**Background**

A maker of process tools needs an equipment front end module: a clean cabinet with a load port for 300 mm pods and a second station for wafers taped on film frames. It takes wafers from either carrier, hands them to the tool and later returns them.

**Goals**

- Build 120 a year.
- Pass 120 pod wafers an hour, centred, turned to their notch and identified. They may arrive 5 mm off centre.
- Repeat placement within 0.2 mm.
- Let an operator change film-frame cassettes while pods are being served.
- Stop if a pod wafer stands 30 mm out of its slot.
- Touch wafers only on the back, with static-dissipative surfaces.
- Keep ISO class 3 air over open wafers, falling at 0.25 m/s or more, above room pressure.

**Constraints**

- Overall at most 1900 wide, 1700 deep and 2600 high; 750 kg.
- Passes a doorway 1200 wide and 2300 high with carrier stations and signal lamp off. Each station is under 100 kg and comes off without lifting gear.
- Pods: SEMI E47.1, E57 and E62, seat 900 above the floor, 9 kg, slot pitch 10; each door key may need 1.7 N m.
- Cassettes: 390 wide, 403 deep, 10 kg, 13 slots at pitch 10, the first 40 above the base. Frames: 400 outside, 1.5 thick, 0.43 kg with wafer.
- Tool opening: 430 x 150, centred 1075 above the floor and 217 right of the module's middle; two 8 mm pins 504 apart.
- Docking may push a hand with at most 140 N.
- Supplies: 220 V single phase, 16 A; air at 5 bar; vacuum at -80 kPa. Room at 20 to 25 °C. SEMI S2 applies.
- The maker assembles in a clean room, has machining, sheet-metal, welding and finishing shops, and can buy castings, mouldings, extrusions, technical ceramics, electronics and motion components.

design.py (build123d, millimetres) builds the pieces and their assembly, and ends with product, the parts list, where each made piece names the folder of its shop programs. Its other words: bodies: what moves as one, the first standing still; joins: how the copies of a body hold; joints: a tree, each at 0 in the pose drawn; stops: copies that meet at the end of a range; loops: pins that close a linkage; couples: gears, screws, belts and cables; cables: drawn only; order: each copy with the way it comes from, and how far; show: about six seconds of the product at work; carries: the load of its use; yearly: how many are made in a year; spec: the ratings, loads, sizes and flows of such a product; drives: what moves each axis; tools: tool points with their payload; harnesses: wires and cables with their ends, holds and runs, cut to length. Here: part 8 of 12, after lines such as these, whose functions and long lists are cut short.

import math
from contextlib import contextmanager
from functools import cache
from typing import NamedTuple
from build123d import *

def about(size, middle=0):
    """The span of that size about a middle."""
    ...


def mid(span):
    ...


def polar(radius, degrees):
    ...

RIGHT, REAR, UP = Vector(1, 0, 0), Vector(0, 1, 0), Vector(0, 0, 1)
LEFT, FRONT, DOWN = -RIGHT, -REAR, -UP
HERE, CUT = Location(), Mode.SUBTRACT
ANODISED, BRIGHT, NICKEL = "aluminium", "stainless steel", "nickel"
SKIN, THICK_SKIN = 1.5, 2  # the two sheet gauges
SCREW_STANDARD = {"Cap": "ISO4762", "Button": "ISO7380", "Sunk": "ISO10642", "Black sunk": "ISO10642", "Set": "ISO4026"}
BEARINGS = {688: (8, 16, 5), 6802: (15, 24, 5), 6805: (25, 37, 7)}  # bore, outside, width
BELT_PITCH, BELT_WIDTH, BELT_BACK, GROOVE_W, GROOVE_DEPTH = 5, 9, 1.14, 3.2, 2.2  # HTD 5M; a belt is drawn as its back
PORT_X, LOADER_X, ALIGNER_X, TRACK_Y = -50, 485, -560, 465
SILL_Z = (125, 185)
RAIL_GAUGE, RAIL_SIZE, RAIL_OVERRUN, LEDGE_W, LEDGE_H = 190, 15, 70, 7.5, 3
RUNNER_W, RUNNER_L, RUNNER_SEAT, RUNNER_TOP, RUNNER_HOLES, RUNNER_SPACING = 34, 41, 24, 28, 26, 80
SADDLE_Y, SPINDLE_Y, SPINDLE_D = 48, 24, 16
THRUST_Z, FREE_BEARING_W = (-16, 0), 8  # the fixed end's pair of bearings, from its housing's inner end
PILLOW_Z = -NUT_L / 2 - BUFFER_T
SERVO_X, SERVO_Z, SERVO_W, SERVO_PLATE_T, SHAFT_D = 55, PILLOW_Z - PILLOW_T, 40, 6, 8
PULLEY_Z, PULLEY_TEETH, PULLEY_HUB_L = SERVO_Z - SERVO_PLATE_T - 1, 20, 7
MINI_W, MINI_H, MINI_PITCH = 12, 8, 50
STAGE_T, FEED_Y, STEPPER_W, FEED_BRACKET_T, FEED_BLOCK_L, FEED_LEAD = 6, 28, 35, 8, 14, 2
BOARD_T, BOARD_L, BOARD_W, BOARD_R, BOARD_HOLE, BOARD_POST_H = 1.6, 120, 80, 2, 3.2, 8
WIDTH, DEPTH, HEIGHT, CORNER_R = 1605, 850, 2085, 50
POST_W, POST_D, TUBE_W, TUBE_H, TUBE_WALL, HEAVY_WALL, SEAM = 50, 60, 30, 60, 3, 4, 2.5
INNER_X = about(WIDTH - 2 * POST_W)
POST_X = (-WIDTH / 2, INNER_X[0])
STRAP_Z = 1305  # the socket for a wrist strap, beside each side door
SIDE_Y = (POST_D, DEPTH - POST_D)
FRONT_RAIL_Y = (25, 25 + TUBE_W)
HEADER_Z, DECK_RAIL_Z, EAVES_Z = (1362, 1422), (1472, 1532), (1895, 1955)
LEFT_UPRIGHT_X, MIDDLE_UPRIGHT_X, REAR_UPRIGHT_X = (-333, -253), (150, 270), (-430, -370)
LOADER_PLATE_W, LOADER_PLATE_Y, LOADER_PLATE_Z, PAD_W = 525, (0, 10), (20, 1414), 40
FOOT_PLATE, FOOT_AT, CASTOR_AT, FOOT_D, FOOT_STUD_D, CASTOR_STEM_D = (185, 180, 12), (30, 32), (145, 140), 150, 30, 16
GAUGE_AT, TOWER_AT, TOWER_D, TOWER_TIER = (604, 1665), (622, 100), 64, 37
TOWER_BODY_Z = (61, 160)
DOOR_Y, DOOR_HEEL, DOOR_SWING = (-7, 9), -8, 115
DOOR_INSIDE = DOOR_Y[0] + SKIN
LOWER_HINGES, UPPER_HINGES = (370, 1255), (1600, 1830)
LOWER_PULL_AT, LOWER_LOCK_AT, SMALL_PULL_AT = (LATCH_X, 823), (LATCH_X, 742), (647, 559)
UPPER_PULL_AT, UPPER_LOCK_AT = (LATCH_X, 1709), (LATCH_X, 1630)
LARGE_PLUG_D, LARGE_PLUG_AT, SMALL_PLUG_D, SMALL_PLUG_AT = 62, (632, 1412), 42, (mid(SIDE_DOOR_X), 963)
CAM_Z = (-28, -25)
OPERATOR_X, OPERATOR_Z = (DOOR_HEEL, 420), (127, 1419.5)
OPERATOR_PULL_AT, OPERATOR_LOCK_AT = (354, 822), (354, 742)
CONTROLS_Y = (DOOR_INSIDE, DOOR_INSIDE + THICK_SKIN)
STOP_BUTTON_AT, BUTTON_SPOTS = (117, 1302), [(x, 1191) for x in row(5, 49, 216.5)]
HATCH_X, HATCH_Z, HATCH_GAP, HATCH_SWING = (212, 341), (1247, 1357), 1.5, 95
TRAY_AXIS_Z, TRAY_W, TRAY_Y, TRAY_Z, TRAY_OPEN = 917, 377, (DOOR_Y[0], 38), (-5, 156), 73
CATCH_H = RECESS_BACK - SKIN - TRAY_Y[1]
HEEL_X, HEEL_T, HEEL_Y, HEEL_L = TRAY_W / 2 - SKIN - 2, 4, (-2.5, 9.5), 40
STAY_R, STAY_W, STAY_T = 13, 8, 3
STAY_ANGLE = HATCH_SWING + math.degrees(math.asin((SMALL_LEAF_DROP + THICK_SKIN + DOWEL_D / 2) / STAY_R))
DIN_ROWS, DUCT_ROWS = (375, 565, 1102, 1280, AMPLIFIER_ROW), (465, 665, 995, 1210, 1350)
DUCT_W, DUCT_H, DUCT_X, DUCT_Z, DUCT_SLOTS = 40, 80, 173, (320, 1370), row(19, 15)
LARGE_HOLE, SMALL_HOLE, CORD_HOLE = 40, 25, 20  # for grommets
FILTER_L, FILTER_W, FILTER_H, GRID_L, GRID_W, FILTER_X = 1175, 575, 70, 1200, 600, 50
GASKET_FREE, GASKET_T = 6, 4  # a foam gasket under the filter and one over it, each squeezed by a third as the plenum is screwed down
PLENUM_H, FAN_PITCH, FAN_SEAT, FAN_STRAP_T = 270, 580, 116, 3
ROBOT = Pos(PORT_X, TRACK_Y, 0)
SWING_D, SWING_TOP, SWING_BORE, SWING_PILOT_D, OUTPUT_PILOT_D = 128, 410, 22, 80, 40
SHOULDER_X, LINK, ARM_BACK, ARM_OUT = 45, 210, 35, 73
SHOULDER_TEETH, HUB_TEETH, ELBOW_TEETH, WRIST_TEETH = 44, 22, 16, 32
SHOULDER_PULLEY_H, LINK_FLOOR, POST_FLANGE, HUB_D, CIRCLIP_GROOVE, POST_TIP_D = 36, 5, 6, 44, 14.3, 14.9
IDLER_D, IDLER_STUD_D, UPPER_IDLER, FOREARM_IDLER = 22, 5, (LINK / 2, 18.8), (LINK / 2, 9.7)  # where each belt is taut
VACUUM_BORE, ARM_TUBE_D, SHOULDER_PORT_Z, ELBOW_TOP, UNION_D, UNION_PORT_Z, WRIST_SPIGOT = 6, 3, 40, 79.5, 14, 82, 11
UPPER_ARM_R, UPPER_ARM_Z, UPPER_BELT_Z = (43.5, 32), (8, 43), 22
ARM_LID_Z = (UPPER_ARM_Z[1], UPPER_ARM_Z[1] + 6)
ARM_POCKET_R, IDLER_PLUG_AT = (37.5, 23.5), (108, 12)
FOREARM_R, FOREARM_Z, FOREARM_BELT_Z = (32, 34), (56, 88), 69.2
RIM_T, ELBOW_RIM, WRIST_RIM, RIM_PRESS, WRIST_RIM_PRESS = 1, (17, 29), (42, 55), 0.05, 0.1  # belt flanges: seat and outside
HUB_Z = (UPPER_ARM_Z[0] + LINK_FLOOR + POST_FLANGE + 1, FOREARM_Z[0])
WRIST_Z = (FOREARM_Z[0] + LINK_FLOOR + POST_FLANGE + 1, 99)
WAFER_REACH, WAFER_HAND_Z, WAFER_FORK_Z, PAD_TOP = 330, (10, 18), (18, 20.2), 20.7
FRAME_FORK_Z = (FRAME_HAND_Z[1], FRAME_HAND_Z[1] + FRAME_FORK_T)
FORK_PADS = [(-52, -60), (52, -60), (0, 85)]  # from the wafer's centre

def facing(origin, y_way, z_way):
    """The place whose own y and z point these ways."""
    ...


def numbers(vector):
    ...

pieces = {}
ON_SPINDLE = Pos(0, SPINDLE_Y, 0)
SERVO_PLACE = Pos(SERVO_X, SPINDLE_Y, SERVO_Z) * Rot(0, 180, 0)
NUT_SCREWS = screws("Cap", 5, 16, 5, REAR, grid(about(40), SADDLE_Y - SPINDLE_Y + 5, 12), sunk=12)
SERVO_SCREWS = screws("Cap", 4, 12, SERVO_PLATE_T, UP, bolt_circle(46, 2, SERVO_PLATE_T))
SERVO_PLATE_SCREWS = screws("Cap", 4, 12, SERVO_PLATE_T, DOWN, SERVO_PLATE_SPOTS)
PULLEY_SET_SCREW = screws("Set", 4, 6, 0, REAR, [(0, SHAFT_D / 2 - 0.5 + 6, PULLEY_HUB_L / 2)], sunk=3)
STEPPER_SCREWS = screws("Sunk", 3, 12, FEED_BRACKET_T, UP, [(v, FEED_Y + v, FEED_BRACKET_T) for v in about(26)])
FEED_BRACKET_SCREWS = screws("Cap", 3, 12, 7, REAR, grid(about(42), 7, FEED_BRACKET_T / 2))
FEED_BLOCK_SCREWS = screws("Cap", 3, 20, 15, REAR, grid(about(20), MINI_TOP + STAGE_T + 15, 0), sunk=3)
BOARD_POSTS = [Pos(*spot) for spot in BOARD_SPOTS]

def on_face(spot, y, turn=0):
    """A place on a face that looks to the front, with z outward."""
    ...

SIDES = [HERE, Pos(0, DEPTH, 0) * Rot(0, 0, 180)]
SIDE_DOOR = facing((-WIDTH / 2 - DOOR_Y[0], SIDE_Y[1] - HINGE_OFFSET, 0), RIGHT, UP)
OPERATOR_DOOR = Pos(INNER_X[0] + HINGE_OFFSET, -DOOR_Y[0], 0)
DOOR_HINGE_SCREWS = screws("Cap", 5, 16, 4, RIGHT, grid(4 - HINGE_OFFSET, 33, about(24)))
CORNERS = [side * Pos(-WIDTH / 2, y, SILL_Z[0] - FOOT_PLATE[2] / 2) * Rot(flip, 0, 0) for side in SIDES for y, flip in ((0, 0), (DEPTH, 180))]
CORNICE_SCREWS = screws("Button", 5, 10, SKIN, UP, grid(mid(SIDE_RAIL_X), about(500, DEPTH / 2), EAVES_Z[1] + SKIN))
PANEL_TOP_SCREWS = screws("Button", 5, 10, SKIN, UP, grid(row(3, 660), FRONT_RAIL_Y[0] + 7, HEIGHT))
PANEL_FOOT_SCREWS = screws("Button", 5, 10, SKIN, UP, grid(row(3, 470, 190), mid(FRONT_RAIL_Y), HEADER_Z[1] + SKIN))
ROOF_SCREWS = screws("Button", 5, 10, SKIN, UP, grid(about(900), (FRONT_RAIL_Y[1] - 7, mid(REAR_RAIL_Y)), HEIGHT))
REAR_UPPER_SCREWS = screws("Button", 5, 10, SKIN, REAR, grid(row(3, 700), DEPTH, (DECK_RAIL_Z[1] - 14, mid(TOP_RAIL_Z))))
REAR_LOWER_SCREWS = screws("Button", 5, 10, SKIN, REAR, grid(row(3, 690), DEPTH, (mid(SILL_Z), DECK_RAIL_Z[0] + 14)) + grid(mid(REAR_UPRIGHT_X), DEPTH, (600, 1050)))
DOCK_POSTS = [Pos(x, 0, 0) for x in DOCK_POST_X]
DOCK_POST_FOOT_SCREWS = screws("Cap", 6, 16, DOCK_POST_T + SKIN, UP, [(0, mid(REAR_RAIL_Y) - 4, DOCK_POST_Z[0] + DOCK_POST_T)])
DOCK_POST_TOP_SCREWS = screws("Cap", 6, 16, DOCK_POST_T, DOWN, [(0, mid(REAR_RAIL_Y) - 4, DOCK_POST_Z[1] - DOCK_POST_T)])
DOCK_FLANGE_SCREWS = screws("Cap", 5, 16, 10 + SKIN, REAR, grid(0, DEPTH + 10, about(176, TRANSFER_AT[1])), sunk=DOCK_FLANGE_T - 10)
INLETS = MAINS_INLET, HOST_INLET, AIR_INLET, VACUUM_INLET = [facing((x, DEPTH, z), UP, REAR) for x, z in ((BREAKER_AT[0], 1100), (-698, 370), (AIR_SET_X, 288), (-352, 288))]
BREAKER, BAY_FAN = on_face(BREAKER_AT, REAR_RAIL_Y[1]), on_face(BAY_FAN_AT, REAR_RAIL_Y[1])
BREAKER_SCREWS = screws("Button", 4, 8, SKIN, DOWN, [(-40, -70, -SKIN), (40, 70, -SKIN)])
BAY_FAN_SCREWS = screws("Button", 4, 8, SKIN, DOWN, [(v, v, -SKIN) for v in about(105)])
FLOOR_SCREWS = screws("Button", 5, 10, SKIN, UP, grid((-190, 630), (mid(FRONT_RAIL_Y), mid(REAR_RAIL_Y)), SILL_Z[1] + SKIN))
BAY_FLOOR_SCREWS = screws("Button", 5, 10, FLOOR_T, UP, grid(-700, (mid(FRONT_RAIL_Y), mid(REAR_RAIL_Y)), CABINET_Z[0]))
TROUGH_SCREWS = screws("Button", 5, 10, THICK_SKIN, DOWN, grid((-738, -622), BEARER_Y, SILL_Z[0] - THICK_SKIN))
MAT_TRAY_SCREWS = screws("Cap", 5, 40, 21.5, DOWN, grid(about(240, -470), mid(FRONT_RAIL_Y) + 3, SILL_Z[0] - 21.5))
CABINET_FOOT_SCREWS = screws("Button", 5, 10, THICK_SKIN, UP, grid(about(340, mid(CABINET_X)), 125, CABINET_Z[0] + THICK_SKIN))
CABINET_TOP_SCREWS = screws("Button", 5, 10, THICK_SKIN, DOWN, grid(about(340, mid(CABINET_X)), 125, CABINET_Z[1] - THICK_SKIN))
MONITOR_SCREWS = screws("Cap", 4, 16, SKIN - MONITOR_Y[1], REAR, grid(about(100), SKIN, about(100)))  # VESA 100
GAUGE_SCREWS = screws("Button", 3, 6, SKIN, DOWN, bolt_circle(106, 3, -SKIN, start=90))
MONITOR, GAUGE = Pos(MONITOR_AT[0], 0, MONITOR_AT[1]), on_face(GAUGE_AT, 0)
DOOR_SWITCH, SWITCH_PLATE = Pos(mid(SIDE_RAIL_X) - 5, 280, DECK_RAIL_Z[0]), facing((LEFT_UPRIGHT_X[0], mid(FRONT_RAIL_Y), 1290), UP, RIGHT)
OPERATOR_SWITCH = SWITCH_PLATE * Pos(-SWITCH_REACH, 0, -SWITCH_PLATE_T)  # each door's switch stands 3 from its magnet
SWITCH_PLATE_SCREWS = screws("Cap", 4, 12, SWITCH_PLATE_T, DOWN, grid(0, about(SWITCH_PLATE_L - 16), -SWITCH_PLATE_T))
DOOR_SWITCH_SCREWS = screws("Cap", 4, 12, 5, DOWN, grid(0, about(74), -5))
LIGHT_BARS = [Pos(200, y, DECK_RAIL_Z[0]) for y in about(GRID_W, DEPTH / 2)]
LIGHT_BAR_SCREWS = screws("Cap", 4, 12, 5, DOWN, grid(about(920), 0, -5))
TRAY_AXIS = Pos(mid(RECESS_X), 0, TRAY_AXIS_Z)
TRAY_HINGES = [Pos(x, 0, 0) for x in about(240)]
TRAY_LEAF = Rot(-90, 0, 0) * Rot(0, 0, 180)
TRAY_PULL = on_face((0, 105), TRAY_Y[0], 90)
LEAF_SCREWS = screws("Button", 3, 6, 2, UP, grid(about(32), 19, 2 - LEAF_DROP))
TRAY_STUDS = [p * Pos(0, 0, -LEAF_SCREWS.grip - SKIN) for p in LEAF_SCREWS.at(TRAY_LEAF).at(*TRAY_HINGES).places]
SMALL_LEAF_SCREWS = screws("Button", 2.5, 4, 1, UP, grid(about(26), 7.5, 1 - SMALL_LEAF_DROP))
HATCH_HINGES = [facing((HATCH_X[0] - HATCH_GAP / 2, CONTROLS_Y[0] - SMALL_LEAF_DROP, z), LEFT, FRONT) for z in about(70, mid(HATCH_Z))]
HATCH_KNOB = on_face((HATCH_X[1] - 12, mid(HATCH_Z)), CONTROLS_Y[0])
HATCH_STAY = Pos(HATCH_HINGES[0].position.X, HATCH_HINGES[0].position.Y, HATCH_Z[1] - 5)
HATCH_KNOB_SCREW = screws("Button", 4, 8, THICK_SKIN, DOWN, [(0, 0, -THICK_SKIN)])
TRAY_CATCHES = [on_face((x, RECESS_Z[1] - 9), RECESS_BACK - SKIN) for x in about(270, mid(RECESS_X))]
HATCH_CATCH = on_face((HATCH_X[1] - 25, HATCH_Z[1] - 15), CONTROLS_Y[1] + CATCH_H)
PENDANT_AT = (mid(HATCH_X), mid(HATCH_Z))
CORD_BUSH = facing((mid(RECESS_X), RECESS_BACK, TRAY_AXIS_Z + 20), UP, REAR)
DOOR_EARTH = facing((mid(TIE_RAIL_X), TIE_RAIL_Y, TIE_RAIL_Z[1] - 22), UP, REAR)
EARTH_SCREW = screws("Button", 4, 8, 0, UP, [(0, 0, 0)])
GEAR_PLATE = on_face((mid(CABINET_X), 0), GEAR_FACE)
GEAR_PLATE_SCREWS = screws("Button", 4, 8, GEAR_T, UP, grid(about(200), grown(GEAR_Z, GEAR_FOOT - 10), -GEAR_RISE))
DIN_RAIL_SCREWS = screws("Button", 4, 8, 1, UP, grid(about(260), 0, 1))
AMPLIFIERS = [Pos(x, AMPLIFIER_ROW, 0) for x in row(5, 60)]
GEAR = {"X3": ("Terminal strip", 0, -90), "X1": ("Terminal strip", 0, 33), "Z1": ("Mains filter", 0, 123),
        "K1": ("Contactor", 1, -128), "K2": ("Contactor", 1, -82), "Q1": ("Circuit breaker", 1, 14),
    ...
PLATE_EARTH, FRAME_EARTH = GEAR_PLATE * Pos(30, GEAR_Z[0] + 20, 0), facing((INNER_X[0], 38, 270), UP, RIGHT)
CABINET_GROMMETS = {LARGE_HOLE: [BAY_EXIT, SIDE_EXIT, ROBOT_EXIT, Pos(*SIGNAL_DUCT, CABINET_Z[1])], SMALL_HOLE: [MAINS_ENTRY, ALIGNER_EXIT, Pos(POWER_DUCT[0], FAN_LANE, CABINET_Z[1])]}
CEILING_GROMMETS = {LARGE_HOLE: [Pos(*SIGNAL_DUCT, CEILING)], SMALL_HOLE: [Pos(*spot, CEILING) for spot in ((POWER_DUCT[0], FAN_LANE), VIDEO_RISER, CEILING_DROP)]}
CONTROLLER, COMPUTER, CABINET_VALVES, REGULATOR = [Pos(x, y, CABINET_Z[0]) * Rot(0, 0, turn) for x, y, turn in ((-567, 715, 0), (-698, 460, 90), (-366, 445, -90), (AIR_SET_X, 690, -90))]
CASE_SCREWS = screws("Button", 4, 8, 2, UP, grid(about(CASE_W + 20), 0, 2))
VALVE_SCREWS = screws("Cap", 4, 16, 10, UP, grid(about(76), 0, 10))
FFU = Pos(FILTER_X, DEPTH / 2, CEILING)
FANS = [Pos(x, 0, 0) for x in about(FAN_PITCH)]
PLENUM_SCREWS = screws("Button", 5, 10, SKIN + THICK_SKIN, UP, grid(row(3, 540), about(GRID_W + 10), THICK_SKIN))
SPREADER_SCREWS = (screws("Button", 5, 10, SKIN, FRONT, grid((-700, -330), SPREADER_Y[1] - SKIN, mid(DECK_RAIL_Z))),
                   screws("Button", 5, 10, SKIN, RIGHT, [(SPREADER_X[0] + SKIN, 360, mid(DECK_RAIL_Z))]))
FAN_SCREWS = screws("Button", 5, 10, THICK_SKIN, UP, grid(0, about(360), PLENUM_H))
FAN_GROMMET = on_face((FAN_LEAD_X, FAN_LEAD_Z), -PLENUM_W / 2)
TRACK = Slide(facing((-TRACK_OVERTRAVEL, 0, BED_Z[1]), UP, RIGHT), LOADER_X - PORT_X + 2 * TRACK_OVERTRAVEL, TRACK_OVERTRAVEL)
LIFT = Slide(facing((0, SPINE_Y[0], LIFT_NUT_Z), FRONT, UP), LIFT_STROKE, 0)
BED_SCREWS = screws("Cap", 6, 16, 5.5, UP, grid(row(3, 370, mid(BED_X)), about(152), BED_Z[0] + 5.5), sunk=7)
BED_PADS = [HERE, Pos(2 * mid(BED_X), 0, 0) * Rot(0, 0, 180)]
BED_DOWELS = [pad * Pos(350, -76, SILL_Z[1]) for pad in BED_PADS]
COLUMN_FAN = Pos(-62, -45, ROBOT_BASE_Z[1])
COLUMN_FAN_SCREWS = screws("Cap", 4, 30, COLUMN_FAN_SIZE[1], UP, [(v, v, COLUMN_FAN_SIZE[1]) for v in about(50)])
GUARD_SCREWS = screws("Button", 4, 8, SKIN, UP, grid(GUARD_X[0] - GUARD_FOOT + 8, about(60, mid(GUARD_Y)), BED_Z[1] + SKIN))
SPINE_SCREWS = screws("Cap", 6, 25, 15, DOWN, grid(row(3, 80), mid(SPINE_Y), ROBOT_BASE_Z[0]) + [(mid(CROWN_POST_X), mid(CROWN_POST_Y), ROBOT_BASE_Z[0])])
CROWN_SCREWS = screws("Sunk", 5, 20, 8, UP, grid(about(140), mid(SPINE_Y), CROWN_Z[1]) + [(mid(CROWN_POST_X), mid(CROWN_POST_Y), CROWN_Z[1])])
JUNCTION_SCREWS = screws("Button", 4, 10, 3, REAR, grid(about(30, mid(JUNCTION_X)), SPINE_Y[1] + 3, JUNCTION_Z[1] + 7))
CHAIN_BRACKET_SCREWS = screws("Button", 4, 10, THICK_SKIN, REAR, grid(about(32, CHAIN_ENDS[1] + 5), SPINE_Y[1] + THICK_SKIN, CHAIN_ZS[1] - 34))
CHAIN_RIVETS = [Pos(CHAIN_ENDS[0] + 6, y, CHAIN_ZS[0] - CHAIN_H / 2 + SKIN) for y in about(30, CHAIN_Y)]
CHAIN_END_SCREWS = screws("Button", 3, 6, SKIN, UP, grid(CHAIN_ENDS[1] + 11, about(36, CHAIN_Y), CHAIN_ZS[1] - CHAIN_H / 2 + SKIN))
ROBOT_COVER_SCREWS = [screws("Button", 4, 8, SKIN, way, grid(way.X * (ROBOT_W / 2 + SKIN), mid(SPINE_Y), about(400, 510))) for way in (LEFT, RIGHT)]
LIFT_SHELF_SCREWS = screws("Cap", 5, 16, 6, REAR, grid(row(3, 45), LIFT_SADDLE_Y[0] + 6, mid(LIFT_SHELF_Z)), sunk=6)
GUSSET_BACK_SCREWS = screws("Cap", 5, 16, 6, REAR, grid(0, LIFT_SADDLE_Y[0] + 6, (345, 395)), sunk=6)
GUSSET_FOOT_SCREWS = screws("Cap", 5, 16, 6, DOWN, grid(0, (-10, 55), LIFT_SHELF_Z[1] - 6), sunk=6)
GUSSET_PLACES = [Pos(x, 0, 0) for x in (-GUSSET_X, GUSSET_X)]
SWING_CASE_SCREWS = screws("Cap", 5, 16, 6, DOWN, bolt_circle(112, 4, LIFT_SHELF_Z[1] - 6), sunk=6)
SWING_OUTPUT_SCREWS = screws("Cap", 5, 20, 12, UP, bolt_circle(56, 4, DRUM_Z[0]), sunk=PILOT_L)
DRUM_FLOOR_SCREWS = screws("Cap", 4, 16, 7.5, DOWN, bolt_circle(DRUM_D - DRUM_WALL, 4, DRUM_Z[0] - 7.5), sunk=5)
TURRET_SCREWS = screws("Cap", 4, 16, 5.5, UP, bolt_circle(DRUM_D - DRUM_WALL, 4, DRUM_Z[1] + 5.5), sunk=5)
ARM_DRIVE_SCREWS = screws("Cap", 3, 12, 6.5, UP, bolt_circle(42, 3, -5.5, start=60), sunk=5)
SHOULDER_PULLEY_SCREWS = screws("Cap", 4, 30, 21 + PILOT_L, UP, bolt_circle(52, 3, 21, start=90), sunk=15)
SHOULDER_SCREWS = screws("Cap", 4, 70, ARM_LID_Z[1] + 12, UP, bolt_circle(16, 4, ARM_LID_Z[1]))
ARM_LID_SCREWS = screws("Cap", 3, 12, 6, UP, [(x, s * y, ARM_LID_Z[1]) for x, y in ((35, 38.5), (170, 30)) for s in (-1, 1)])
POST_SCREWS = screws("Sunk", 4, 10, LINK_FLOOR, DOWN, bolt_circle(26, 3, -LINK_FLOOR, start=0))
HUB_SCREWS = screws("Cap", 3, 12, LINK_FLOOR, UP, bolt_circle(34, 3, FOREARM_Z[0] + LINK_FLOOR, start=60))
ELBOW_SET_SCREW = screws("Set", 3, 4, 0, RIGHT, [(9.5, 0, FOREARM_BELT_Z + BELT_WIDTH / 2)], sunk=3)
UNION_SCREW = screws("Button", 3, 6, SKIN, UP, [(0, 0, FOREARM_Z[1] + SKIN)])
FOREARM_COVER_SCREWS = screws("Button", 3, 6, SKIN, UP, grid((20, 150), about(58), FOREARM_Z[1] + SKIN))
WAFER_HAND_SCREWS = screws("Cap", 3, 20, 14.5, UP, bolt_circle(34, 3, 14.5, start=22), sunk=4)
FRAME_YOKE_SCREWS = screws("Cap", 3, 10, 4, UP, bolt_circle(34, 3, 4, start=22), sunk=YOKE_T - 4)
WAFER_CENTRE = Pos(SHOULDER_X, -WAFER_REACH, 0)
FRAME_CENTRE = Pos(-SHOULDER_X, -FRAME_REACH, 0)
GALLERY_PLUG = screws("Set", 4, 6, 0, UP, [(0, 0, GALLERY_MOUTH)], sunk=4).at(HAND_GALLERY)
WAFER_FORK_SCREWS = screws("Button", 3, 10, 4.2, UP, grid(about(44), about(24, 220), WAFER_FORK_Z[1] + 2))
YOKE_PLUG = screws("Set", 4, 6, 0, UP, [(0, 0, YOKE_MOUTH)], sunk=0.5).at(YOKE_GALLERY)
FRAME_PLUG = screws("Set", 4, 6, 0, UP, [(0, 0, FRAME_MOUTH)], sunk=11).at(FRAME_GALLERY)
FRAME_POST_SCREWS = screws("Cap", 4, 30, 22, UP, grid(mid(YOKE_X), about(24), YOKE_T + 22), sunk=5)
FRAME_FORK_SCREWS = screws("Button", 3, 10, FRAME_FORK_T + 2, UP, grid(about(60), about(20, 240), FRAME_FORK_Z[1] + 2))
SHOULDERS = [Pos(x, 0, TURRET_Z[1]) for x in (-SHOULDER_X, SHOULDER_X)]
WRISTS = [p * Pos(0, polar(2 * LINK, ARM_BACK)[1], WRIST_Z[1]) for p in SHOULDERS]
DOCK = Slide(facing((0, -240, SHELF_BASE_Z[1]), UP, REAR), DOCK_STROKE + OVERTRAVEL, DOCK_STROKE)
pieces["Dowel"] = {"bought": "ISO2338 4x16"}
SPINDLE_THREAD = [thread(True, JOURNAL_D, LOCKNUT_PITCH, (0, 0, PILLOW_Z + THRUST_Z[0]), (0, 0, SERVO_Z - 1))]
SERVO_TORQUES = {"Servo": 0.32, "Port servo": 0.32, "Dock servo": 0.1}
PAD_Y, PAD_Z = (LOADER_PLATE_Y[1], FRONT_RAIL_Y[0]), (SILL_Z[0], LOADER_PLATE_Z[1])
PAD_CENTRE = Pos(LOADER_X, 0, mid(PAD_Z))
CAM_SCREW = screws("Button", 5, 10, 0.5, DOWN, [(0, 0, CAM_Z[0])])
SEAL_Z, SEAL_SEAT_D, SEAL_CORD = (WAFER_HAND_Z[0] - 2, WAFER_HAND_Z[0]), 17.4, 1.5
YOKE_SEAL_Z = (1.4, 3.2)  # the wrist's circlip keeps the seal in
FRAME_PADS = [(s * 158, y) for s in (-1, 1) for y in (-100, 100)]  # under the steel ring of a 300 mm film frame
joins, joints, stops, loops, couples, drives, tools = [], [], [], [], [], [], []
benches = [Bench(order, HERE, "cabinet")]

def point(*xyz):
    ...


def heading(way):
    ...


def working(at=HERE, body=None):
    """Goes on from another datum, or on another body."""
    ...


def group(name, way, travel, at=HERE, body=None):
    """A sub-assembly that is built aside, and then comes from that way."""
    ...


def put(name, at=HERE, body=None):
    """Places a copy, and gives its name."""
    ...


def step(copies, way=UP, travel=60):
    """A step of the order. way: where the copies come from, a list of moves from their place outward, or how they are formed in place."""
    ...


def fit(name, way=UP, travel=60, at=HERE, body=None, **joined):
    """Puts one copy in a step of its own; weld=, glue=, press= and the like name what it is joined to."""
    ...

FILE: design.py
def fasten(*patterns, body=None, then=()):
    """Drives screws home. then: further moves on their way out, where they lie deep inside."""
    for s in patterns:
        name, ways = f"{s.kind} screw M{s.d}x{s.length}", {}
        pieces[name] = {"bought": f"{SCREW_STANDARD[s.kind]} M{s.d}x{s.length}", "finish": "blackened steel" if "Black" in s.kind else BRIGHT}
        for place in s.places:
            ways.setdefault(tuple(numbers(place.z_axis.direction)), []).append(put(name, place, body))
        for way, copies in ways.items():
            travel = s.length + s.sunk + 2
            step(copies, [Vector(way) * travel, *then] if then else Vector(way), travel)


def clinch(sheet, s):
    """Presses in, from behind the sheet, the nuts that these screws go into."""
    for place in s.places:
        with working(place * Pos(0, 0, -s.grip - THICK_SKIN) * Rot(180, 0, 0)):
            fit("Clinch nut", UP, 5, press=sheet)


def fit_grommets(sheet, grommets):
    for d, spots in grommets.items():
        for place in spots:
            with working(place):
                fit({LARGE_HOLE: "Large", SMALL_HOLE: "Small", CORD_HOLE: "Cord"}[d] + " grommet", UP, 10, snap=sheet)


def joint(name, kind, on, at, axis, span=None, **words):
    """A joint, and the body of the same name that it moves."""
    joints.append({"name": name, "type": kind, "on": on, "moves": name, "at": point(*at), "axis": heading(axis),
                   **({"range": list(span)} if span else {}), **words})


def from_root(body="cabinet"):
    """The joints that a body carries, each after its own carrier."""
    return [j for own in joints if own["on"] == body for j in (own, *from_root(own["moves"]))]


def stop(name, at, *between):
    stops.append({"joint": name, "at": at, "between": list(between)})


def drive(name, by, rated, peak, speed, brake=False):
    drives.append({"joint": name, "by": by, "rated": round(rated, 4), "peak": round(peak, 4), "speed": speed, "brake": brake})


def fit_bearing(number, at, way, travel, inner_body, outer_body):
    rings = [f"Bearing {number} {ring}" for ring in ("inner", "outer")]
    pieces.update({ring: {"bought": f"BEARING {number}"} for ring in rings})
    return step([put(rings[0], at, inner_body), put(rings[1], at, outer_body)], way, travel)


def fit_dowels(plate, spots, way, name="Dowel"):
    joins.extend([pin, plate, "press"] for pin in step([put(name, p) for p in spots], way))


def fit_slide(name, slide, lead, servo, rpm, **words):
    """Rails, runners, ball screw, bearings, belt and motor of an axis; the saddle follows."""
    title, base, spindle, rotor = name.capitalize(), benches[-1].body, name + " screw", name + " motor"
    own = slide._replace(place=HERE)
    pieces[title + " nut"] = {**pieces[title + " screw"], "grams": 480, "threads": NUT_SCREWS.threads()}
    pieces[title + " screw"]["threads"] = SPINDLE_THREAD
    with working(slide.place):
        step([put(title + " rail", p) for p in own.rails()], REAR)
        fasten(own.base_screws()[0])
        for z in about(RUNNER_SPACING, slide.drawn):
            step([put("Runner", Pos(x, 0, z), name) for x in about(RAIL_GAUGE)], UP, slide.stroke - z + 110)
        with group(name + " drive", REAR, 80):
            screw = fit(title + " screw", at=ON_SPINDLE, body=spindle)
            nut = fit(title + " nut", UP, slide.stroke + 70, own.saddle() * ON_SPINDLE, name)
            near, far = own.pillows()
            fixed, _ = step([put("Fixed support", near), put("Fixed support rings", near, spindle)], DOWN, 70)
            free, inner = step([put("Free support", far), put("Free support ring", far * Pos(0, 0, -FREE_BEARING_W), spindle)], UP, 70)
            joins.append([inner, screw, "press"])
            with group(name + " motor plate", DOWN, 150):
                fit("Servo plate")
                motor = step([put(servo + " case", SERVO_PLACE), put(servo + " shaft", SERVO_PLACE, rotor)])
                fasten(SERVO_SCREWS.at(SERVO_PLACE))
            fasten(SERVO_PLATE_SCREWS.at(own.pillows()[0]))
            pulleys = []
            for x, body in ((SERVO_X, rotor), (0, spindle)):
                with working(Pos(x, SPINDLE_Y, PULLEY_Z) * Rot(0, 180, 0), body):
                    pulleys.append(fit("Drive pulley", UP, 30))
                    fasten(PULLEY_SET_SCREW)
            band = fit("Drive belt", "wound", at=Pos(0, SPINDLE_Y, PULLEY_Z - PULLEY_HUB_L - BELT_WIDTH - 1.5))
        fasten(own.base_screws()[1])
        if slide is DOCK:
            step([put("Riser", Pos(x, 0, slide.drawn), name) for x in about(RAIL_GAUGE)], REAR)
        joint(name, "slide", base, (RAIL_GAUGE / 2, RAIL_SIZE / 2, slide.drawn), UP, (-slide.drawn, slide.stroke - slide.drawn), **words)
        joint(spindle, "hinge", base, (0, SPINDLE_Y, PILLOW_Z), UP)
        joint(rotor, "hinge", base, (SERVO_X, SPINDLE_Y, SERVO_Z), UP)
    stop(name, -slide.drawn, nut, fixed)
    stop(name, slide.stroke - slide.drawn, nut, free)
    couples.append({"follows": spindle, "drive": name, "ratio": -360 / lead, "between": [screw, nut], "unit": True})
    couples.append({"follows": rotor, "drive": spindle, "between": pulleys, "belt": band})
    thrust = SERVO_TORQUES[servo] * 2000 * math.pi / lead * 0.85  # N, from the motor's torque at 85% efficiency
    drive(name, motor, thrust, 3 * thrust, lead * rpm / 60, brake=slide is not DOCK)


def fit_guide(name, guide):
    """Miniature rails with their runners and stop dowels, and the joint that they make."""
    with working(guide.place):
        own = guide._replace(place=HERE)
        for k, x in enumerate(guide.xs):
            one = own._replace(xs=(x,))
            fit("Short rail" if guide.runners == 1 else "Long rail", REAR, at=one.rails()[0])
            fasten(one.base_screws())
            runners = [fit("Mini runner", [UP * (38 * guide.runners + 24 + mid(guide.travel) - p.position.Z), REAR * 60], at=p, body=name) for p in one.runner_places()]
            if k == 0:
                ends = (runners[0], runners[-1])
        dowels = step([put("Dowel", p) for p in own.dowels()], REAR)
        joint(name, "slide", benches[-1].body, (guide.xs[0], MINI_H / 2, 0), UP, guide.travel)
    for at, runner, dowel in zip(guide.travel, ends, dowels):
        stop(name, at, runner, dowel)
    return dowels


def fit_feed(name, place, reach):
    """A stepper at the place, whose lead screw points along the joint's axis, and its nut on the stage."""
    base, rotor = benches[-1].body, name + " screw"
    with working(place):
        with group(name + " feed", REAR, 60):
            case, screw = step([put("Stepper case"), put("Stepper screw", body=rotor)])
            fit("Feed bracket", UP, 80)
            fasten(STEPPER_SCREWS)
            with group(name + " nut", UP, 80, Pos(0, 0, reach), name):
                fit("Feed block")
                nut = fit("Stepper nut", UP, 20)
        fasten(FEED_BRACKET_SCREWS)
        fasten(FEED_BLOCK_SCREWS.at(Pos(0, 0, reach)), body=name)
        joint(rotor, "hinge", base, (0, FEED_Y, 0), UP)
    couples.append({"follows": rotor, "drive": name, "ratio": -360 / FEED_LEAD, "between": [screw, nut], "unit": True})
    drive(name, [case, screw], 200, 220, 20)


def fit_board(place, name="Control board", posts=BOARD_POSTS):
    with working(place):
        supports = step([put("Board post", p) for p in posts], UP, 10)
        fit(name, UP, 15, Pos(0, 0, BOARD_POST_H), snap=supports)


def fit_axial_fan(name, place, pattern, torque, rpm):
    with working(place):
        unit = step([put(name.capitalize() + " frame"), put(name.capitalize() + " wheel", body=name)])
        fasten(pattern)
        joint(name, "hinge", benches[-1].body, (0, 0, 5), UP)
    drive(name, unit, torque, 1.5 * torque, 6 * rpm)


def fit_frame():
    """MIG-welded in a jig; the pads of robot and loader are faced, and the seats of robot and ports drilled and reamed, before the powder coat."""
    def side(place, name, way):
        with group(name, way, 200, place):
            front = fit("Latch post")
            rails = [fit(rail, REAR, weld=front) for rail in ("Side sill", "Side rail", "Eaves rail")]
            rear = fit("Hinge post", REAR, weld=rails)
            for y, own in ((0, front), (SIDE_Y[1], rear)):
                fit("Post cap", at=Pos(INNER_X[0], y, HEIGHT - CORNER_R), weld=own)
            for _, z in (LOWER_LOCK_AT, UPPER_LOCK_AT):
                fit("Strike plate", REAR, at=facing((-WIDTH / 2 - CAM_Z[1], POST_D + 15, z), UP, LEFT), weld=front)
        return front, rear, *rails[:2]

    with group("frame", UP, 100):
        left = side(SIDES[0], "left side frame", LEFT)
        across = [[fit(name, RIGHT, weld=to) for name in names] for to, names in zip(left, (
            ("Front sill", "Header", "Front top rail"), ("Rear sill", "Rear rail", "Rear top rail"),
            ("Front bearer", "Rear bearer"), ("Front grid rail", "Rear grid rail")))]
        right = side(SIDES[1], "right side frame", RIGHT)
        joins.extend([rail, to, "weld"] for rails, to in zip(across, (right[1], right[0], *right[2:])) for rail in rails)
        sill, header, _ = across[0]
        uprights = [fit(name + " upright", FRONT, weld=[sill, header]) for name in ("Left", "Middle", "Right")]
        for place, bearer in zip(BED_PADS, across[2]):
            fit("Bed pad", at=ROBOT * place, weld=bearer)
        fit("Rear upright", REAR, weld=across[1][:2])
        for x in about(GRID_L, FILTER_X):
            fit("Cross rail", UP, 80, Pos(x, DEPTH / 2, mid(DECK_RAIL_Z)), weld=across[3])
        for turn, upright in zip((180, 0), uprights[1:]):
            fit("Loader pad", FRONT, at=PAD_CENTRE * Rot(0, turn, 0), weld=upright)
        for z, rail in ((mid(SILL_Z), sill), (PAD_Z[1] - PAD_W / 2, header)):
            fit("Cross pad", FRONT, at=Pos(LOADER_X, 0, z), weld=rail)
        fit("Strike plate", FRONT, at=on_face((LEFT_UPRIGHT_X[0] - 5, OPERATOR_LOCK_AT[1]), FRONT_RAIL_Y[0]), weld=uprights[0])
        fit("Strike plate", FRONT, at=on_face((-302, 102), FRONT_RAIL_Y[0]), weld=sill)
        for corner, own in zip(CORNERS, (*left[:2], *right[:2])):
            fit("Foot plate", DOWN, at=corner, weld=own)
    under = SILL_Z[0] - FOOT_PLATE[2]
    for corner in CORNERS:
        (x, y, _), (u, v, _) = (corner * Pos(*FOOT_AT)).position, (corner * Pos(*CASTOR_AT)).position
        step([put("Castor " + name, Pos(u, v, under)) for name in ("fork", "wheel")], DOWN)
        fit("Levelling foot", DOWN, at=Pos(x, y, 0))


def fit_in_panel(name, place, t):
    """A panel device, and its nut behind sheet of that thickness."""
    with working(place):
        fit(name, UP, 50)
        fit("Panel locknut", DOWN, 45, Pos(0, 0, -t))


def fit_floors():
    fit("Slotted floor", [UP * 5, REAR * 900])
    fit("Bay floor", FRONT, 900)
    fit("Cable trough", DOWN)
    fit("Filter mat", DOWN)
    fit("Mat tray", DOWN)
    fasten(BAY_FLOOR_SCREWS, TROUGH_SCREWS, MAT_TRAY_SCREWS)


tagged = {}


def fit_earth_screw(tag, place):
    fasten(EARTH_SCREW.at(place))
    tagged[tag], = benches[-1].steps[-1]["put"]


def fit_electrics():
    through_the_rear = [RIGHT * 600, REAR * 700]
    fit_earth_screw("frame earth", FRAME_EARTH)
    with group("electrical cabinet", [REAR * 300, *through_the_rear], 0):
        cabinet = fit("Electrical cabinet")
        with group("gear plate", FRONT, 200, GEAR_PLATE):
            plate = fit("Gear plate")
            rails = [Pos(0, y, 0) for y in DIN_ROWS]
            din_rails = step([put("Din rail", p) for p in rails])
            fasten(DIN_RAIL_SCREWS.at(*rails))
            for tag, (name, k, x) in GEAR.items():
                tagged[tag] = fit(name, at=rails[k] * Pos(x, 0, 0), snap=din_rails[k])
            for p in AMPLIFIERS:
                fit("Servo amplifier", at=p, snap=din_rails[-1])
            for name, spot in (("Signal duct", (-DUCT_X, 0)), ("Mains duct", (DUCT_X, 0)), *[("Wiring duct", (0, y)) for y in DUCT_ROWS]):
                fit(name, UP, 140, Pos(*spot), glue=plate)  # on its adhesive tape
            fit_earth_screw("plate earth", GEAR_PLATE.inverse() * PLATE_EARTH)
        fasten(GEAR_PLATE_SCREWS.at(GEAR_PLATE))
    fasten(CABINET_FOOT_SCREWS, CABINET_TOP_SCREWS, FLOOR_SCREWS)
    fit_grommets(cabinet, CABINET_GROMMETS)
    step([put("Robot controller", CONTROLLER), put("Computer", COMPUTER), put("Valve island", CABINET_VALVES), put("Air regulator", REGULATOR)], [UP * 60, *through_the_rear])
    fasten(CASE_SCREWS.at(CONTROLLER, COMPUTER), VALVE_SCREWS.at(CABINET_VALVES, REGULATOR), then=[UP * 400, *through_the_rear])
    switches = [side * DOOR_SWITCH for side in SIDES]
    step([put("Ioniser", LIGHT_BARS[0]), put("Light bar", LIGHT_BARS[1])], [DOWN * 300, RIGHT * 1200])
    step([put("Door switch", p) for p in switches], DOWN)
    fasten(LIGHT_BAR_SCREWS.at(*LIGHT_BARS), DOOR_SWITCH_SCREWS.at(*switches))


def fit_fan_filter_unit():
    fit("Air spreader", [RIGHT * 0.5, DOWN * 120, RIGHT * 600, REAR * 600])
    fasten(*SPREADER_SCREWS)
    with working(FFU):
        deck = fit("Ceiling deck", FRONT, 900)
        with working(FFU.inverse()):
            fit_grommets(deck, CEILING_GROMMETS)
        fit("Filter gasket", UP, 600, glue=deck)
        fine = fit("Fine filter", UP, 600, Pos(0, 0, GASKET_T))
        fit("Filter gasket", UP, 600, Pos(0, 0, GASKET_T + FILTER_H), glue=fine)
        with group("fan unit", UP, 600):
            plenum = fit("Plenum")
            fit("Filter clamp", DOWN, 120, weld=plenum)  # TIG
            fit_grommets(plenum, {SMALL_HOLE: [fan * FAN_GROMMET for fan in FANS]})
            for name, place in zip(("left fan", "right fan"), FANS):
                with working(place):
                    motor = step([put("Fan stator"), put("Fan rotor", body=name)], DOWN, 300)
                    fasten(FAN_SCREWS)
                    fit("Prefilter", snap=plenum)
                    joint(name, "hinge", "cabinet", (0, 0, FAN_SEAT + 50), DOWN)
                    drive(name, motor, 0.65, 1, 15000)
        fasten(PLENUM_SCREWS)


def fit_panels():
    for side in SIDES:
        with working(side):
            fit("Cornice", LEFT)
            fasten(CORNICE_SCREWS, then=[RIGHT * 60, UP * 200])
    with group("front panel", FRONT, 100):
        fit("Front panel")
        with working(MONITOR):
            fit("Monitor plate", FRONT)
            fit("Monitor", FRONT)
            fasten(MONITOR_SCREWS)
        fit("Pressure gauge", FRONT, at=GAUGE)
        fasten(GAUGE_SCREWS.at(GAUGE))
    fasten(PANEL_TOP_SCREWS)
    fasten(PANEL_FOOT_SCREWS, then=[REAR * 45, DOWN * 100, REAR * 900])
    with group("roof", UP, 100):
        fit("Roof")
        with working(Pos(*TOWER_AT, HEIGHT)):
            tiers = [put(colour + " tier", Pos(0, 0, TOWER_BODY_Z[1] + k * TOWER_TIER)) for k, colour in enumerate(("Red", "Yellow", "Green"))]
            step([put("Tower body"), *tiers])
            fit("Panel locknut", DOWN, at=Pos(0, 0, -SKIN))
    fasten(ROOF_SCREWS)
    step([put("Dock post", p) for p in DOCK_POSTS], REAR)
    fasten(DOCK_POST_FOOT_SCREWS.at(*DOCK_POSTS), DOCK_POST_TOP_SCREWS.at(*DOCK_POSTS), then=[FRONT * 50, RIGHT * 120, REAR * 200])
    fit("Upper rear panel", REAR)
    with group("rear panel", REAR, 100):
        fit("Lower rear panel")
        fit_axial_fan("bay fan", BAY_FAN, BAY_FAN_SCREWS, 0.01, 2800)
        with working(BREAKER):
            unit = step([put("Main breaker"), put("Breaker handle", body="main switch")])
            fasten(BREAKER_SCREWS)
            joint("main switch", "hinge", "cabinet", (0, 0, 0), DOWN, (0, 90), holds_by=unit)
        for name, place in zip(("Mains gland", "Host socket", "Bulkhead union", "Bulkhead union"), INLETS):
            fit_in_panel(name, place, SKIN)
    fasten(REAR_UPPER_SCREWS, REAR_LOWER_SCREWS)
    fit("Dock flange", REAR)
    fasten(DOCK_FLANGE_SCREWS.at(*DOCK_POSTS))


@contextmanager
def door(name, leaf, hinges, seal, seal_heights, rail, lock, lock_at, **first):
    """A door with its hinges, seals and lock; the caller adds what else it carries."""
    hinge_places, latch = [Pos(0, 0, z) for z in hinges], name + " lock"
    with group(name, FRONT, 120, body=name):
        skin = fit(leaf)
        for place in hinge_places:
            lug, arm = step([put("Hinge lug", place), put("Hinge arm", place, "cabinet")], REAR)
            joins.append([lug, skin, "weld"])
        yield skin
        seals = [fit(seal, REAR, at=Pos(0, 0, z), glue=skin) for z in seal_heights]
        with working(on_face(lock_at, DOOR_Y[0])):
            unit = step([put(lock + " lock body"), put(lock + " lock plug", body=latch)])
            fit("Panel locknut", DOWN, at=Pos(0, 0, -SKIN))
            joint(latch, "hinge", name, (0, 0, 0), DOWN, (0, 90), holds_by=unit)
    fasten(DOOR_HINGE_SCREWS.at(*hinge_places), then=[REAR * 170, RIGHT * 100, UP * 2000])
    with working(on_face(lock_at, DOOR_Y[0]), latch):
        from_inside = [LEFT * 250, DOWN * 160, REAR * 1500]
        fit("Lock cam", [DOWN * 12, *from_inside])
        fasten(CAM_SCREW, then=from_inside)
    joint(name, "hinge", "cabinet", (0, 0, hinges[0]), DOWN, (0, DOOR_SWING), after={latch: 90, **first})
    stop(name, 0, seals[0], rail)
    stop(name, DOOR_SWING, skin, arm)


def fit_side_doors():
    for k, (side, place) in enumerate(zip(("left", "right"), SIDES), 1):
        with working(place):
            fit("Cable entry", LEFT, glue=f"Latch post-{k}")
            fit("Strap socket", LEFT, 20, facing((POST_X[0], POST_D / 2, STRAP_Z), UP, LEFT))
        with working(place * SIDE_DOOR):
            with door(side + " lower door", "Lower door", LOWER_HINGES, "Side door seal", (mid(SILL_Z), DECK_RAIL_Z[0] + 14), f"Side sill-{k}", "Key", LOWER_LOCK_AT) as skin:
                fit("Door window", REAR, glue=skin)  # acrylic foam tape
                fit("Switch magnet", REAR, at=Pos(500, DOOR_INSIDE, DECK_RAIL_Z[0] - 14), glue=skin)
                for name, spot, turn in (("Side pull", LOWER_PULL_AT, 0), ("Small pull", SMALL_PULL_AT, 90), ("Large plug", LARGE_PLUG_AT, 0), ("Small plug", SMALL_PLUG_AT, 0)):
                    fit(name, FRONT, at=on_face(spot, DOOR_Y[0], turn), snap=skin)
            with door(side + " upper door", "Upper door", UPPER_HINGES, "Side door seal", (DECK_RAIL_Z[1] - 14, mid(EAVES_Z)), f"Side rail-{k}", "Knob", UPPER_LOCK_AT) as skin:
                fit("Side pull", FRONT, at=on_face(UPPER_PULL_AT, DOOR_Y[0]), snap=skin)


def fit_operator_door():
    name = "operator door"
    fit("Switch plate", FRONT, at=SWITCH_PLATE)
    fasten(SWITCH_PLATE_SCREWS.at(SWITCH_PLATE))
    fit("Door switch", FRONT, at=OPERATOR_SWITCH)
    fasten(DOOR_SWITCH_SCREWS.at(OPERATOR_SWITCH))
    with working(OPERATOR_DOOR):
        with door(name, "Operator door", LOWER_HINGES, "Front door seal", (mid(SILL_Z), HEADER_Z[1] - 18), "Front sill-1", "Key", OPERATOR_LOCK_AT, tray=-TRAY_OPEN) as skin:
            plate = fit("Control plate", REAR, weld=skin)  # spot welds; the rest TIG stitches
            box = fit("Socket box", REAR, weld=plate)
            with group("recess", REAR, 60):
                recess = fit("Keyboard recess", weld=skin)
                fit("Tray bar", FRONT, at=TRAY_AXIS, weld=recess)
                rests = [fit("Tray stop", FRONT, at=TRAY_AXIS * Pos(x, 0, 0), weld=recess) for x in about(2 * HEEL_X - 3)]
            fit("Tie rail", REAR, weld=skin)
            fit_earth_screw("door earth", DOOR_EARTH)
            fit_grommets(recess, {CORD_HOLE: [CORD_BUSH]})
            fit("Switch magnet", REAR, at=Pos(OPERATOR_X[1] - 22, DOOR_INSIDE, OPERATOR_SWITCH.position.Z) * Rot(0, 90, 0), glue=skin)  # at the latch edge
            catches = [fit("Magnet catch", FRONT, 80, p, snap=sheet) for p, sheet in zip((*TRAY_CATCHES, HATCH_CATCH), (recess, recess, box))]
            fit_in_panel("Pendant socket", on_face(PENDANT_AT, CONTROLS_Y[1] + CATCH_H), SKIN)
            fit("Stop guard", FRONT, at=on_face(STOP_BUTTON_AT, CONTROLS_Y[0]))
            fit_in_panel("Stop button", on_face(STOP_BUTTON_AT, CONTROLS_Y[0] - 2), THICK_SKIN + 2)
            for device, spot in zip(("On button", "Off button", "Reset button", "Light button", "Mode switch"), BUTTON_SPOTS):
                fit_in_panel(device, on_face(spot, CONTROLS_Y[0]), THICK_SKIN)
            with group("hatch", [DOWN * 5, FRONT * 160], 0, body="hatch"):
                hatch = fit("Hatch")
                stay_pin = fit("Dowel", at=HATCH_STAY * Pos(*polar(STAY_R, STAY_ANGLE), -6), press=fit("Hatch stay", REAR, at=HATCH_STAY, weld=hatch))
                fit("Hatch knob", FRONT, at=HATCH_KNOB)
                fasten(HATCH_KNOB_SCREW.at(HATCH_KNOB))
            benches[-1].steps[-1]["turn"] = {"at": point(*HATCH_STAY.position), "axis": heading(DOWN), "angle": 80}
            for p in HATCH_HINGES:
                step([put("Small fixed leaf", p), put("Small moving leaf", p * Rot(0, 0, 180), "hatch")], FRONT)
                fasten(SMALL_LEAF_SCREWS.at(p * Rot(0, 0, 180)), body="hatch")
            fasten(SMALL_LEAF_SCREWS.at(*HATCH_HINGES))
            with group("tray", [UP * 7, FRONT * 100], 0, TRAY_AXIS * Rot(TRAY_OPEN, 0, 0), "tray"):
                tray = fit("Keyboard tray")
                heels = [fit("Tray heel", REAR, at=Pos(x, 0, 0), weld=tray) for x in about(2 * HEEL_X)]
                for p in TRAY_STUDS:
                    fit("Clinch stud", FRONT, at=p, press=tray)
                fit("Tray pull", FRONT, at=TRAY_PULL, snap=tray)
                for p in TRAY_HINGES:
                    friction = step([put("Fixed leaf", p * Rot(-TRAY_OPEN, 0, 0), name), put("Moving leaf", p * TRAY_LEAF)], REAR)
                step([put("Stud nut", p * Pos(0, 0, SKIN + LEAF_SCREWS.grip)) for p in TRAY_STUDS], REAR, 10)
                fit("Keyboard", REAR, glue=tray)  # adhesive pads
            fasten(LEAF_SCREWS.at(*[TRAY_AXIS * p for p in TRAY_HINGES]), then=[REAR * 10, UP * 120, FRONT * 250])
            fit("Large pull", FRONT, at=on_face(OPERATOR_PULL_AT, DOOR_Y[0]), snap=skin)
        joint("hatch", "hinge", name, tuple(HATCH_HINGES[0].position), DOWN, (0, HATCH_SWING))
        joint("tray", "hinge", name, tuple(TRAY_AXIS.position), RIGHT, (-TRAY_OPEN, 90 - TRAY_OPEN), holds_by=friction)
    stop("hatch", 0, hatch, catches[2])
    stop("hatch", HATCH_SWING, stay_pin, plate)
    stop("tray", -TRAY_OPEN, tray, catches[0])
    stop("tray", 90 - TRAY_OPEN, heels[0], rests[0])


@contextmanager
def hub_on(post, name, hub_name, span, number, inner_body, way=UP):
    """A pulley with a bearing in each end and a sleeve between them, pressed onto its post by the inner rings; the caller adds what else it carries."""
    width = BEARINGS[number][2]
    with group(name, way, 90):
        hub = fit(hub_name)
        lower = fit_bearing(number, Pos(0, 0, span[0]), DOWN, 20, inner_body, None)
        fit(hub_name.split()[0] + " sleeve", UP, 40, Pos(0, 0, span[0] + width), inner_body)
        upper = fit_bearing(number, Pos(0, 0, span[1] - width), UP, 20, inner_body, None)
        for inner, outer in (lower, upper):
            joins.extend([[outer, hub, "press"], [inner, post, "press"]])
        yield hub


def fit_wafer_hand():
    fit("Hand spacer")
    fit("Wrist seal")
    with group("wafer hand", UP, 60):
        fit("Wafer hand")
        fasten(GALLERY_PLUG)  # with thread sealant
    fasten(WAFER_HAND_SCREWS)
    with working(WAFER_CENTRE):
        with group("wafer fork", UP, 40):
            fork = fit("Wafer fork")
            fit("Fork backplate", DOWN, glue=fork)  # glaze joint
            seats = [fit("Fork pad", at=Pos(*spot, WAFER_FORK_Z[1]), glue=fork) for spot in FORK_PADS]
        fit("Fork clamp")
        fasten(WAFER_FORK_SCREWS)
        fit("Wafer", at=Pos(0, 0, PAD_TOP), rests=seats)
        tools.append({"on": fork, "at": point(0, 0, PAD_TOP), "payload_kg": 0.3})


def fit_frame_hand():
    """The faces round its vacuum ways get anaerobic sealant."""
    fit("Frame hand post")
    with group("frame hand", UP, 60):
        fit("Frame hand")
        fasten(FRAME_PLUG)
    fasten(FRAME_POST_SCREWS)
    with working(FRAME_CENTRE):
        with group("frame fork", UP, 40):
            fork = fit("Frame fork")
            fit("Frame backplate", DOWN, glue=fork)  # glaze joint
            for spot in FRAME_PADS:
                fit("Fork pad", at=Pos(*spot, FRAME_FORK_Z[1]), glue=fork)
        fit("Frame fork clamp")
        fasten(FRAME_FORK_SCREWS)
        tools.append({"on": fork, "at": point(0, 0, FRAME_FORK_Z[1]), "payload_kg": 0.6})

def fit_arm(name, side, number, motor):
    """One arm, from its shoulder on the turret. side: -1 left, 1 right."""
    upper, fore, hand = name + " arm", name + " elbow", name + " wrist"
    shoulder_angle = 90 - side * (90 - ARM_BACK)
    elbow_angle, sweep = side * (180 - 2 * ARM_BACK), ARM_BACK + ARM_OUT
    with hub_on(f"Shoulder shaft-{number}", name + " shoulder", "Shoulder pulley", (0, SHOULDER_PULLEY_H), 6805, upper) as fixed:
        fit("Shoulder shaft", at=Rot(0, 0, shoulder_angle), body=upper)  # on the bench, with the lower inner ring backed
    fasten(SHOULDER_PULLEY_SCREWS)
    joint(upper, "hinge", "swing", (0, 0, 0), DOWN * side, (0, sweep))
    drive(upper, motor, 3.5, 8.3, 240)
    with working(Rot(0, 0, shoulder_angle), upper):
        with group(name + " upper arm", UP, 60):
            fit("Upper arm")
            with working(Pos(LINK, 0, UPPER_ARM_Z[0] + LINK_FLOOR)):
                post = fit("Elbow post")
                fasten(POST_SCREWS)
        elbow = Pos(LINK, 0, 0) * Rot(0, 0, elbow_angle)
        with working(elbow, fore):
            with hub_on(post, name + " elbow hub", "Elbow hub", HUB_Z, 6802, upper) as hub:
                joint(fore, "hinge", upper, (0, 0, HUB_Z[0]), UP * side, (0, 2 * sweep))
        fit("Circlip", UP, 40, Pos(LINK, 0, HUB_Z[1]), snap=post)
        first_belt = fit("Upper belt", "wound", at=Pos(0, 0, UPPER_BELT_Z))
        fit("Belt idler", at=Pos(*UPPER_IDLER, UPPER_ARM_Z[0] + LINK_FLOOR))
        fit("Upper arm lid")
        fasten(ARM_LID_SCREWS, SHOULDER_SCREWS)
        fit("Small plug", UP, 20, Pos(*IDLER_PLUG_AT, ARM_LID_Z[1]), snap=f"Upper arm lid-{number}")  # once the belt is taut
        with working(elbow, fore):
            with group(name + " forearm", UP, 60):
                fit("Forearm")
                with working(Pos(LINK, 0, FOREARM_Z[0] + LINK_FLOOR)):
                    post = fit("Wrist post")
                    fasten(POST_SCREWS)
            fasten(HUB_SCREWS)
        with group(name + " elbow pulley", UP, 40, Pos(LINK, 0, 0)):
            small = fit("Elbow pulley")
            for z, side_on in ((WRIST_Z[0], DOWN), (ELBOW_TOP - RIM_T, UP)):
                fit("Elbow flange", side_on, 10, Pos(0, 0, z), press=small)
            fasten(ELBOW_SET_SCREW)
        with working(elbow, fore):
            wrist = Pos(LINK, 0, WRIST_Z[1]) * Rot(0, 0, -shoulder_angle - elbow_angle)
            with working(wrist, hand):
                with hub_on(post, name + " wrist hub", "Wrist pulley", (WRIST_Z[0] - WRIST_Z[1], 0), 6802, fore) as large:
                    fit("Wrist flange", DOWN, 10, Pos(0, 0, WRIST_Z[0] - WRIST_Z[1]), press=large)
                joint(hand, "hinge", fore, (0, 0, 0), DOWN * side, (0, sweep))
            fit("Circlip", UP, 20, wrist, snap=post)
            second_belt = fit("Forearm belt", "wound", at=Pos(0, 0, FOREARM_BELT_Z))
            fit("Belt idler", at=Pos(*FOREARM_IDLER, FOREARM_Z[0] + LINK_FLOOR))
            fit("Rotary union")
            fit("Forearm cover")
            fasten(FOREARM_COVER_SCREWS, UNION_SCREW)
    couples.append({"follows": fore, "drive": upper, "ratio": SHOULDER_TEETH / HUB_TEETH, "between": [hub, fixed], "belt": first_belt})
    couples.append({"follows": hand, "drive": fore, "ratio": ELBOW_TEETH / WRIST_TEETH, "between": [large, small], "belt": second_belt})


def fit_robot():
    with group("robot", [UP * 20, REAR * 900], 0, ROBOT):
        fit("Track bed")
        fit_slide("track", TRACK, 16, "Servo", 3000)
        fit("Belt guard")
        fasten(GUARD_SCREWS)
        with working(body="track"):
            fit("Robot base")
            fasten(*TRACK.saddle_screws())
            fit_axial_fan("column fan", COLUMN_FAN, COLUMN_FAN_SCREWS, 0.002, 4500)
            with group("robot column", UP, 100):
                fit("Robot spine")
                fit_slide("lift", LIFT, 5, "Servo", 3000)
                with group("lift carriage", FRONT, 100, body="lift"):
                    fit("Lift saddle")
                    fit("Lift shelf", FRONT)
                    step([put("Lift gusset", p) for p in GUSSET_PLACES], UP, 140)
                    fasten(LIFT_SHELF_SCREWS, GUSSET_BACK_SCREWS.at(*GUSSET_PLACES), GUSSET_FOOT_SCREWS.at(*GUSSET_PLACES))
                    swing = step([put("Swing drive case"), put("Swing drive output", body="swing")], UP, 140)
                    fasten(SWING_CASE_SCREWS)
                fasten(*LIFT.saddle_screws(), body="lift")
            fit("Crown post")
            fasten(SPINE_SCREWS)
            step([put("Junction box"), put("Chain bracket")], REAR)
            fasten(JUNCTION_SCREWS, CHAIN_BRACKET_SCREWS)
            with group("drum", UP, 420, body="swing"):
                fit("Drum")
                fit("Drum floor", DOWN)
                fasten(DRUM_FLOOR_SCREWS)
            fasten(SWING_OUTPUT_SCREWS, body="swing")
            fit("Robot crown")
            fasten(CROWN_SCREWS)
        joint("swing", "hinge", "lift", (0, 0, SWING_TOP), UP, (-240, 100))
        drive("swing", swing, 15, 39, 240)
        with working(body="swing"):
            with group("turret", UP, 150):
                fit("Turret")
                motors = [step([put("Arm drive case", p), put("Arm drive output", p * Rot(0, 0, side * ARM_BACK), name + " arm")], DOWN)
                          for p, side, name in zip(SHOULDERS, (-1, 1), ("wafer", "frame"))]
                fasten(ARM_DRIVE_SCREWS.at(*SHOULDERS))
            fasten(TURRET_SCREWS)
            fit("Robot cover", FRONT, 300, body="track")
            fasten(*ROBOT_COVER_SCREWS, body="track")
            with working(SHOULDERS[0]):
                fit_arm("wafer", -1, 1, motors[0])
            with working(SHOULDERS[1]):
                fit_arm("frame", 1, 2, motors[1])
        with working(WRISTS[1], "frame wrist"):
            fit("Wrist seal", at=Pos(0, 0, YOKE_SEAL_Z[0] - SEAL_Z[0]))
            with group("frame yoke", UP, 60):
                fit("Frame yoke")
                fasten(YOKE_PLUG)
            fasten(FRAME_YOKE_SCREWS)
        with working(WRISTS[0], "wafer wrist"):
            fit_wafer_hand()
        with working(WRISTS[1], "frame wrist"):
            fit_frame_hand()
    fasten(BED_SCREWS.at(ROBOT), then=[UP * 80, REAR * 600])
    with working(ROBOT):
        for k, place in enumerate(BED_DOWELS, 1):
            fit("Dowel", at=place, press=f"Bed pad-{k}")
        fit("Energy chain", [UP * 4, REAR * 300])
        step([put("Rivet", p) for p in CHAIN_RIVETS], UP, 10)
        fit("Chain end", [RIGHT * 30, UP * 60, REAR * 300], body="track")
        fasten(CHAIN_END_SCREWS, body="track")
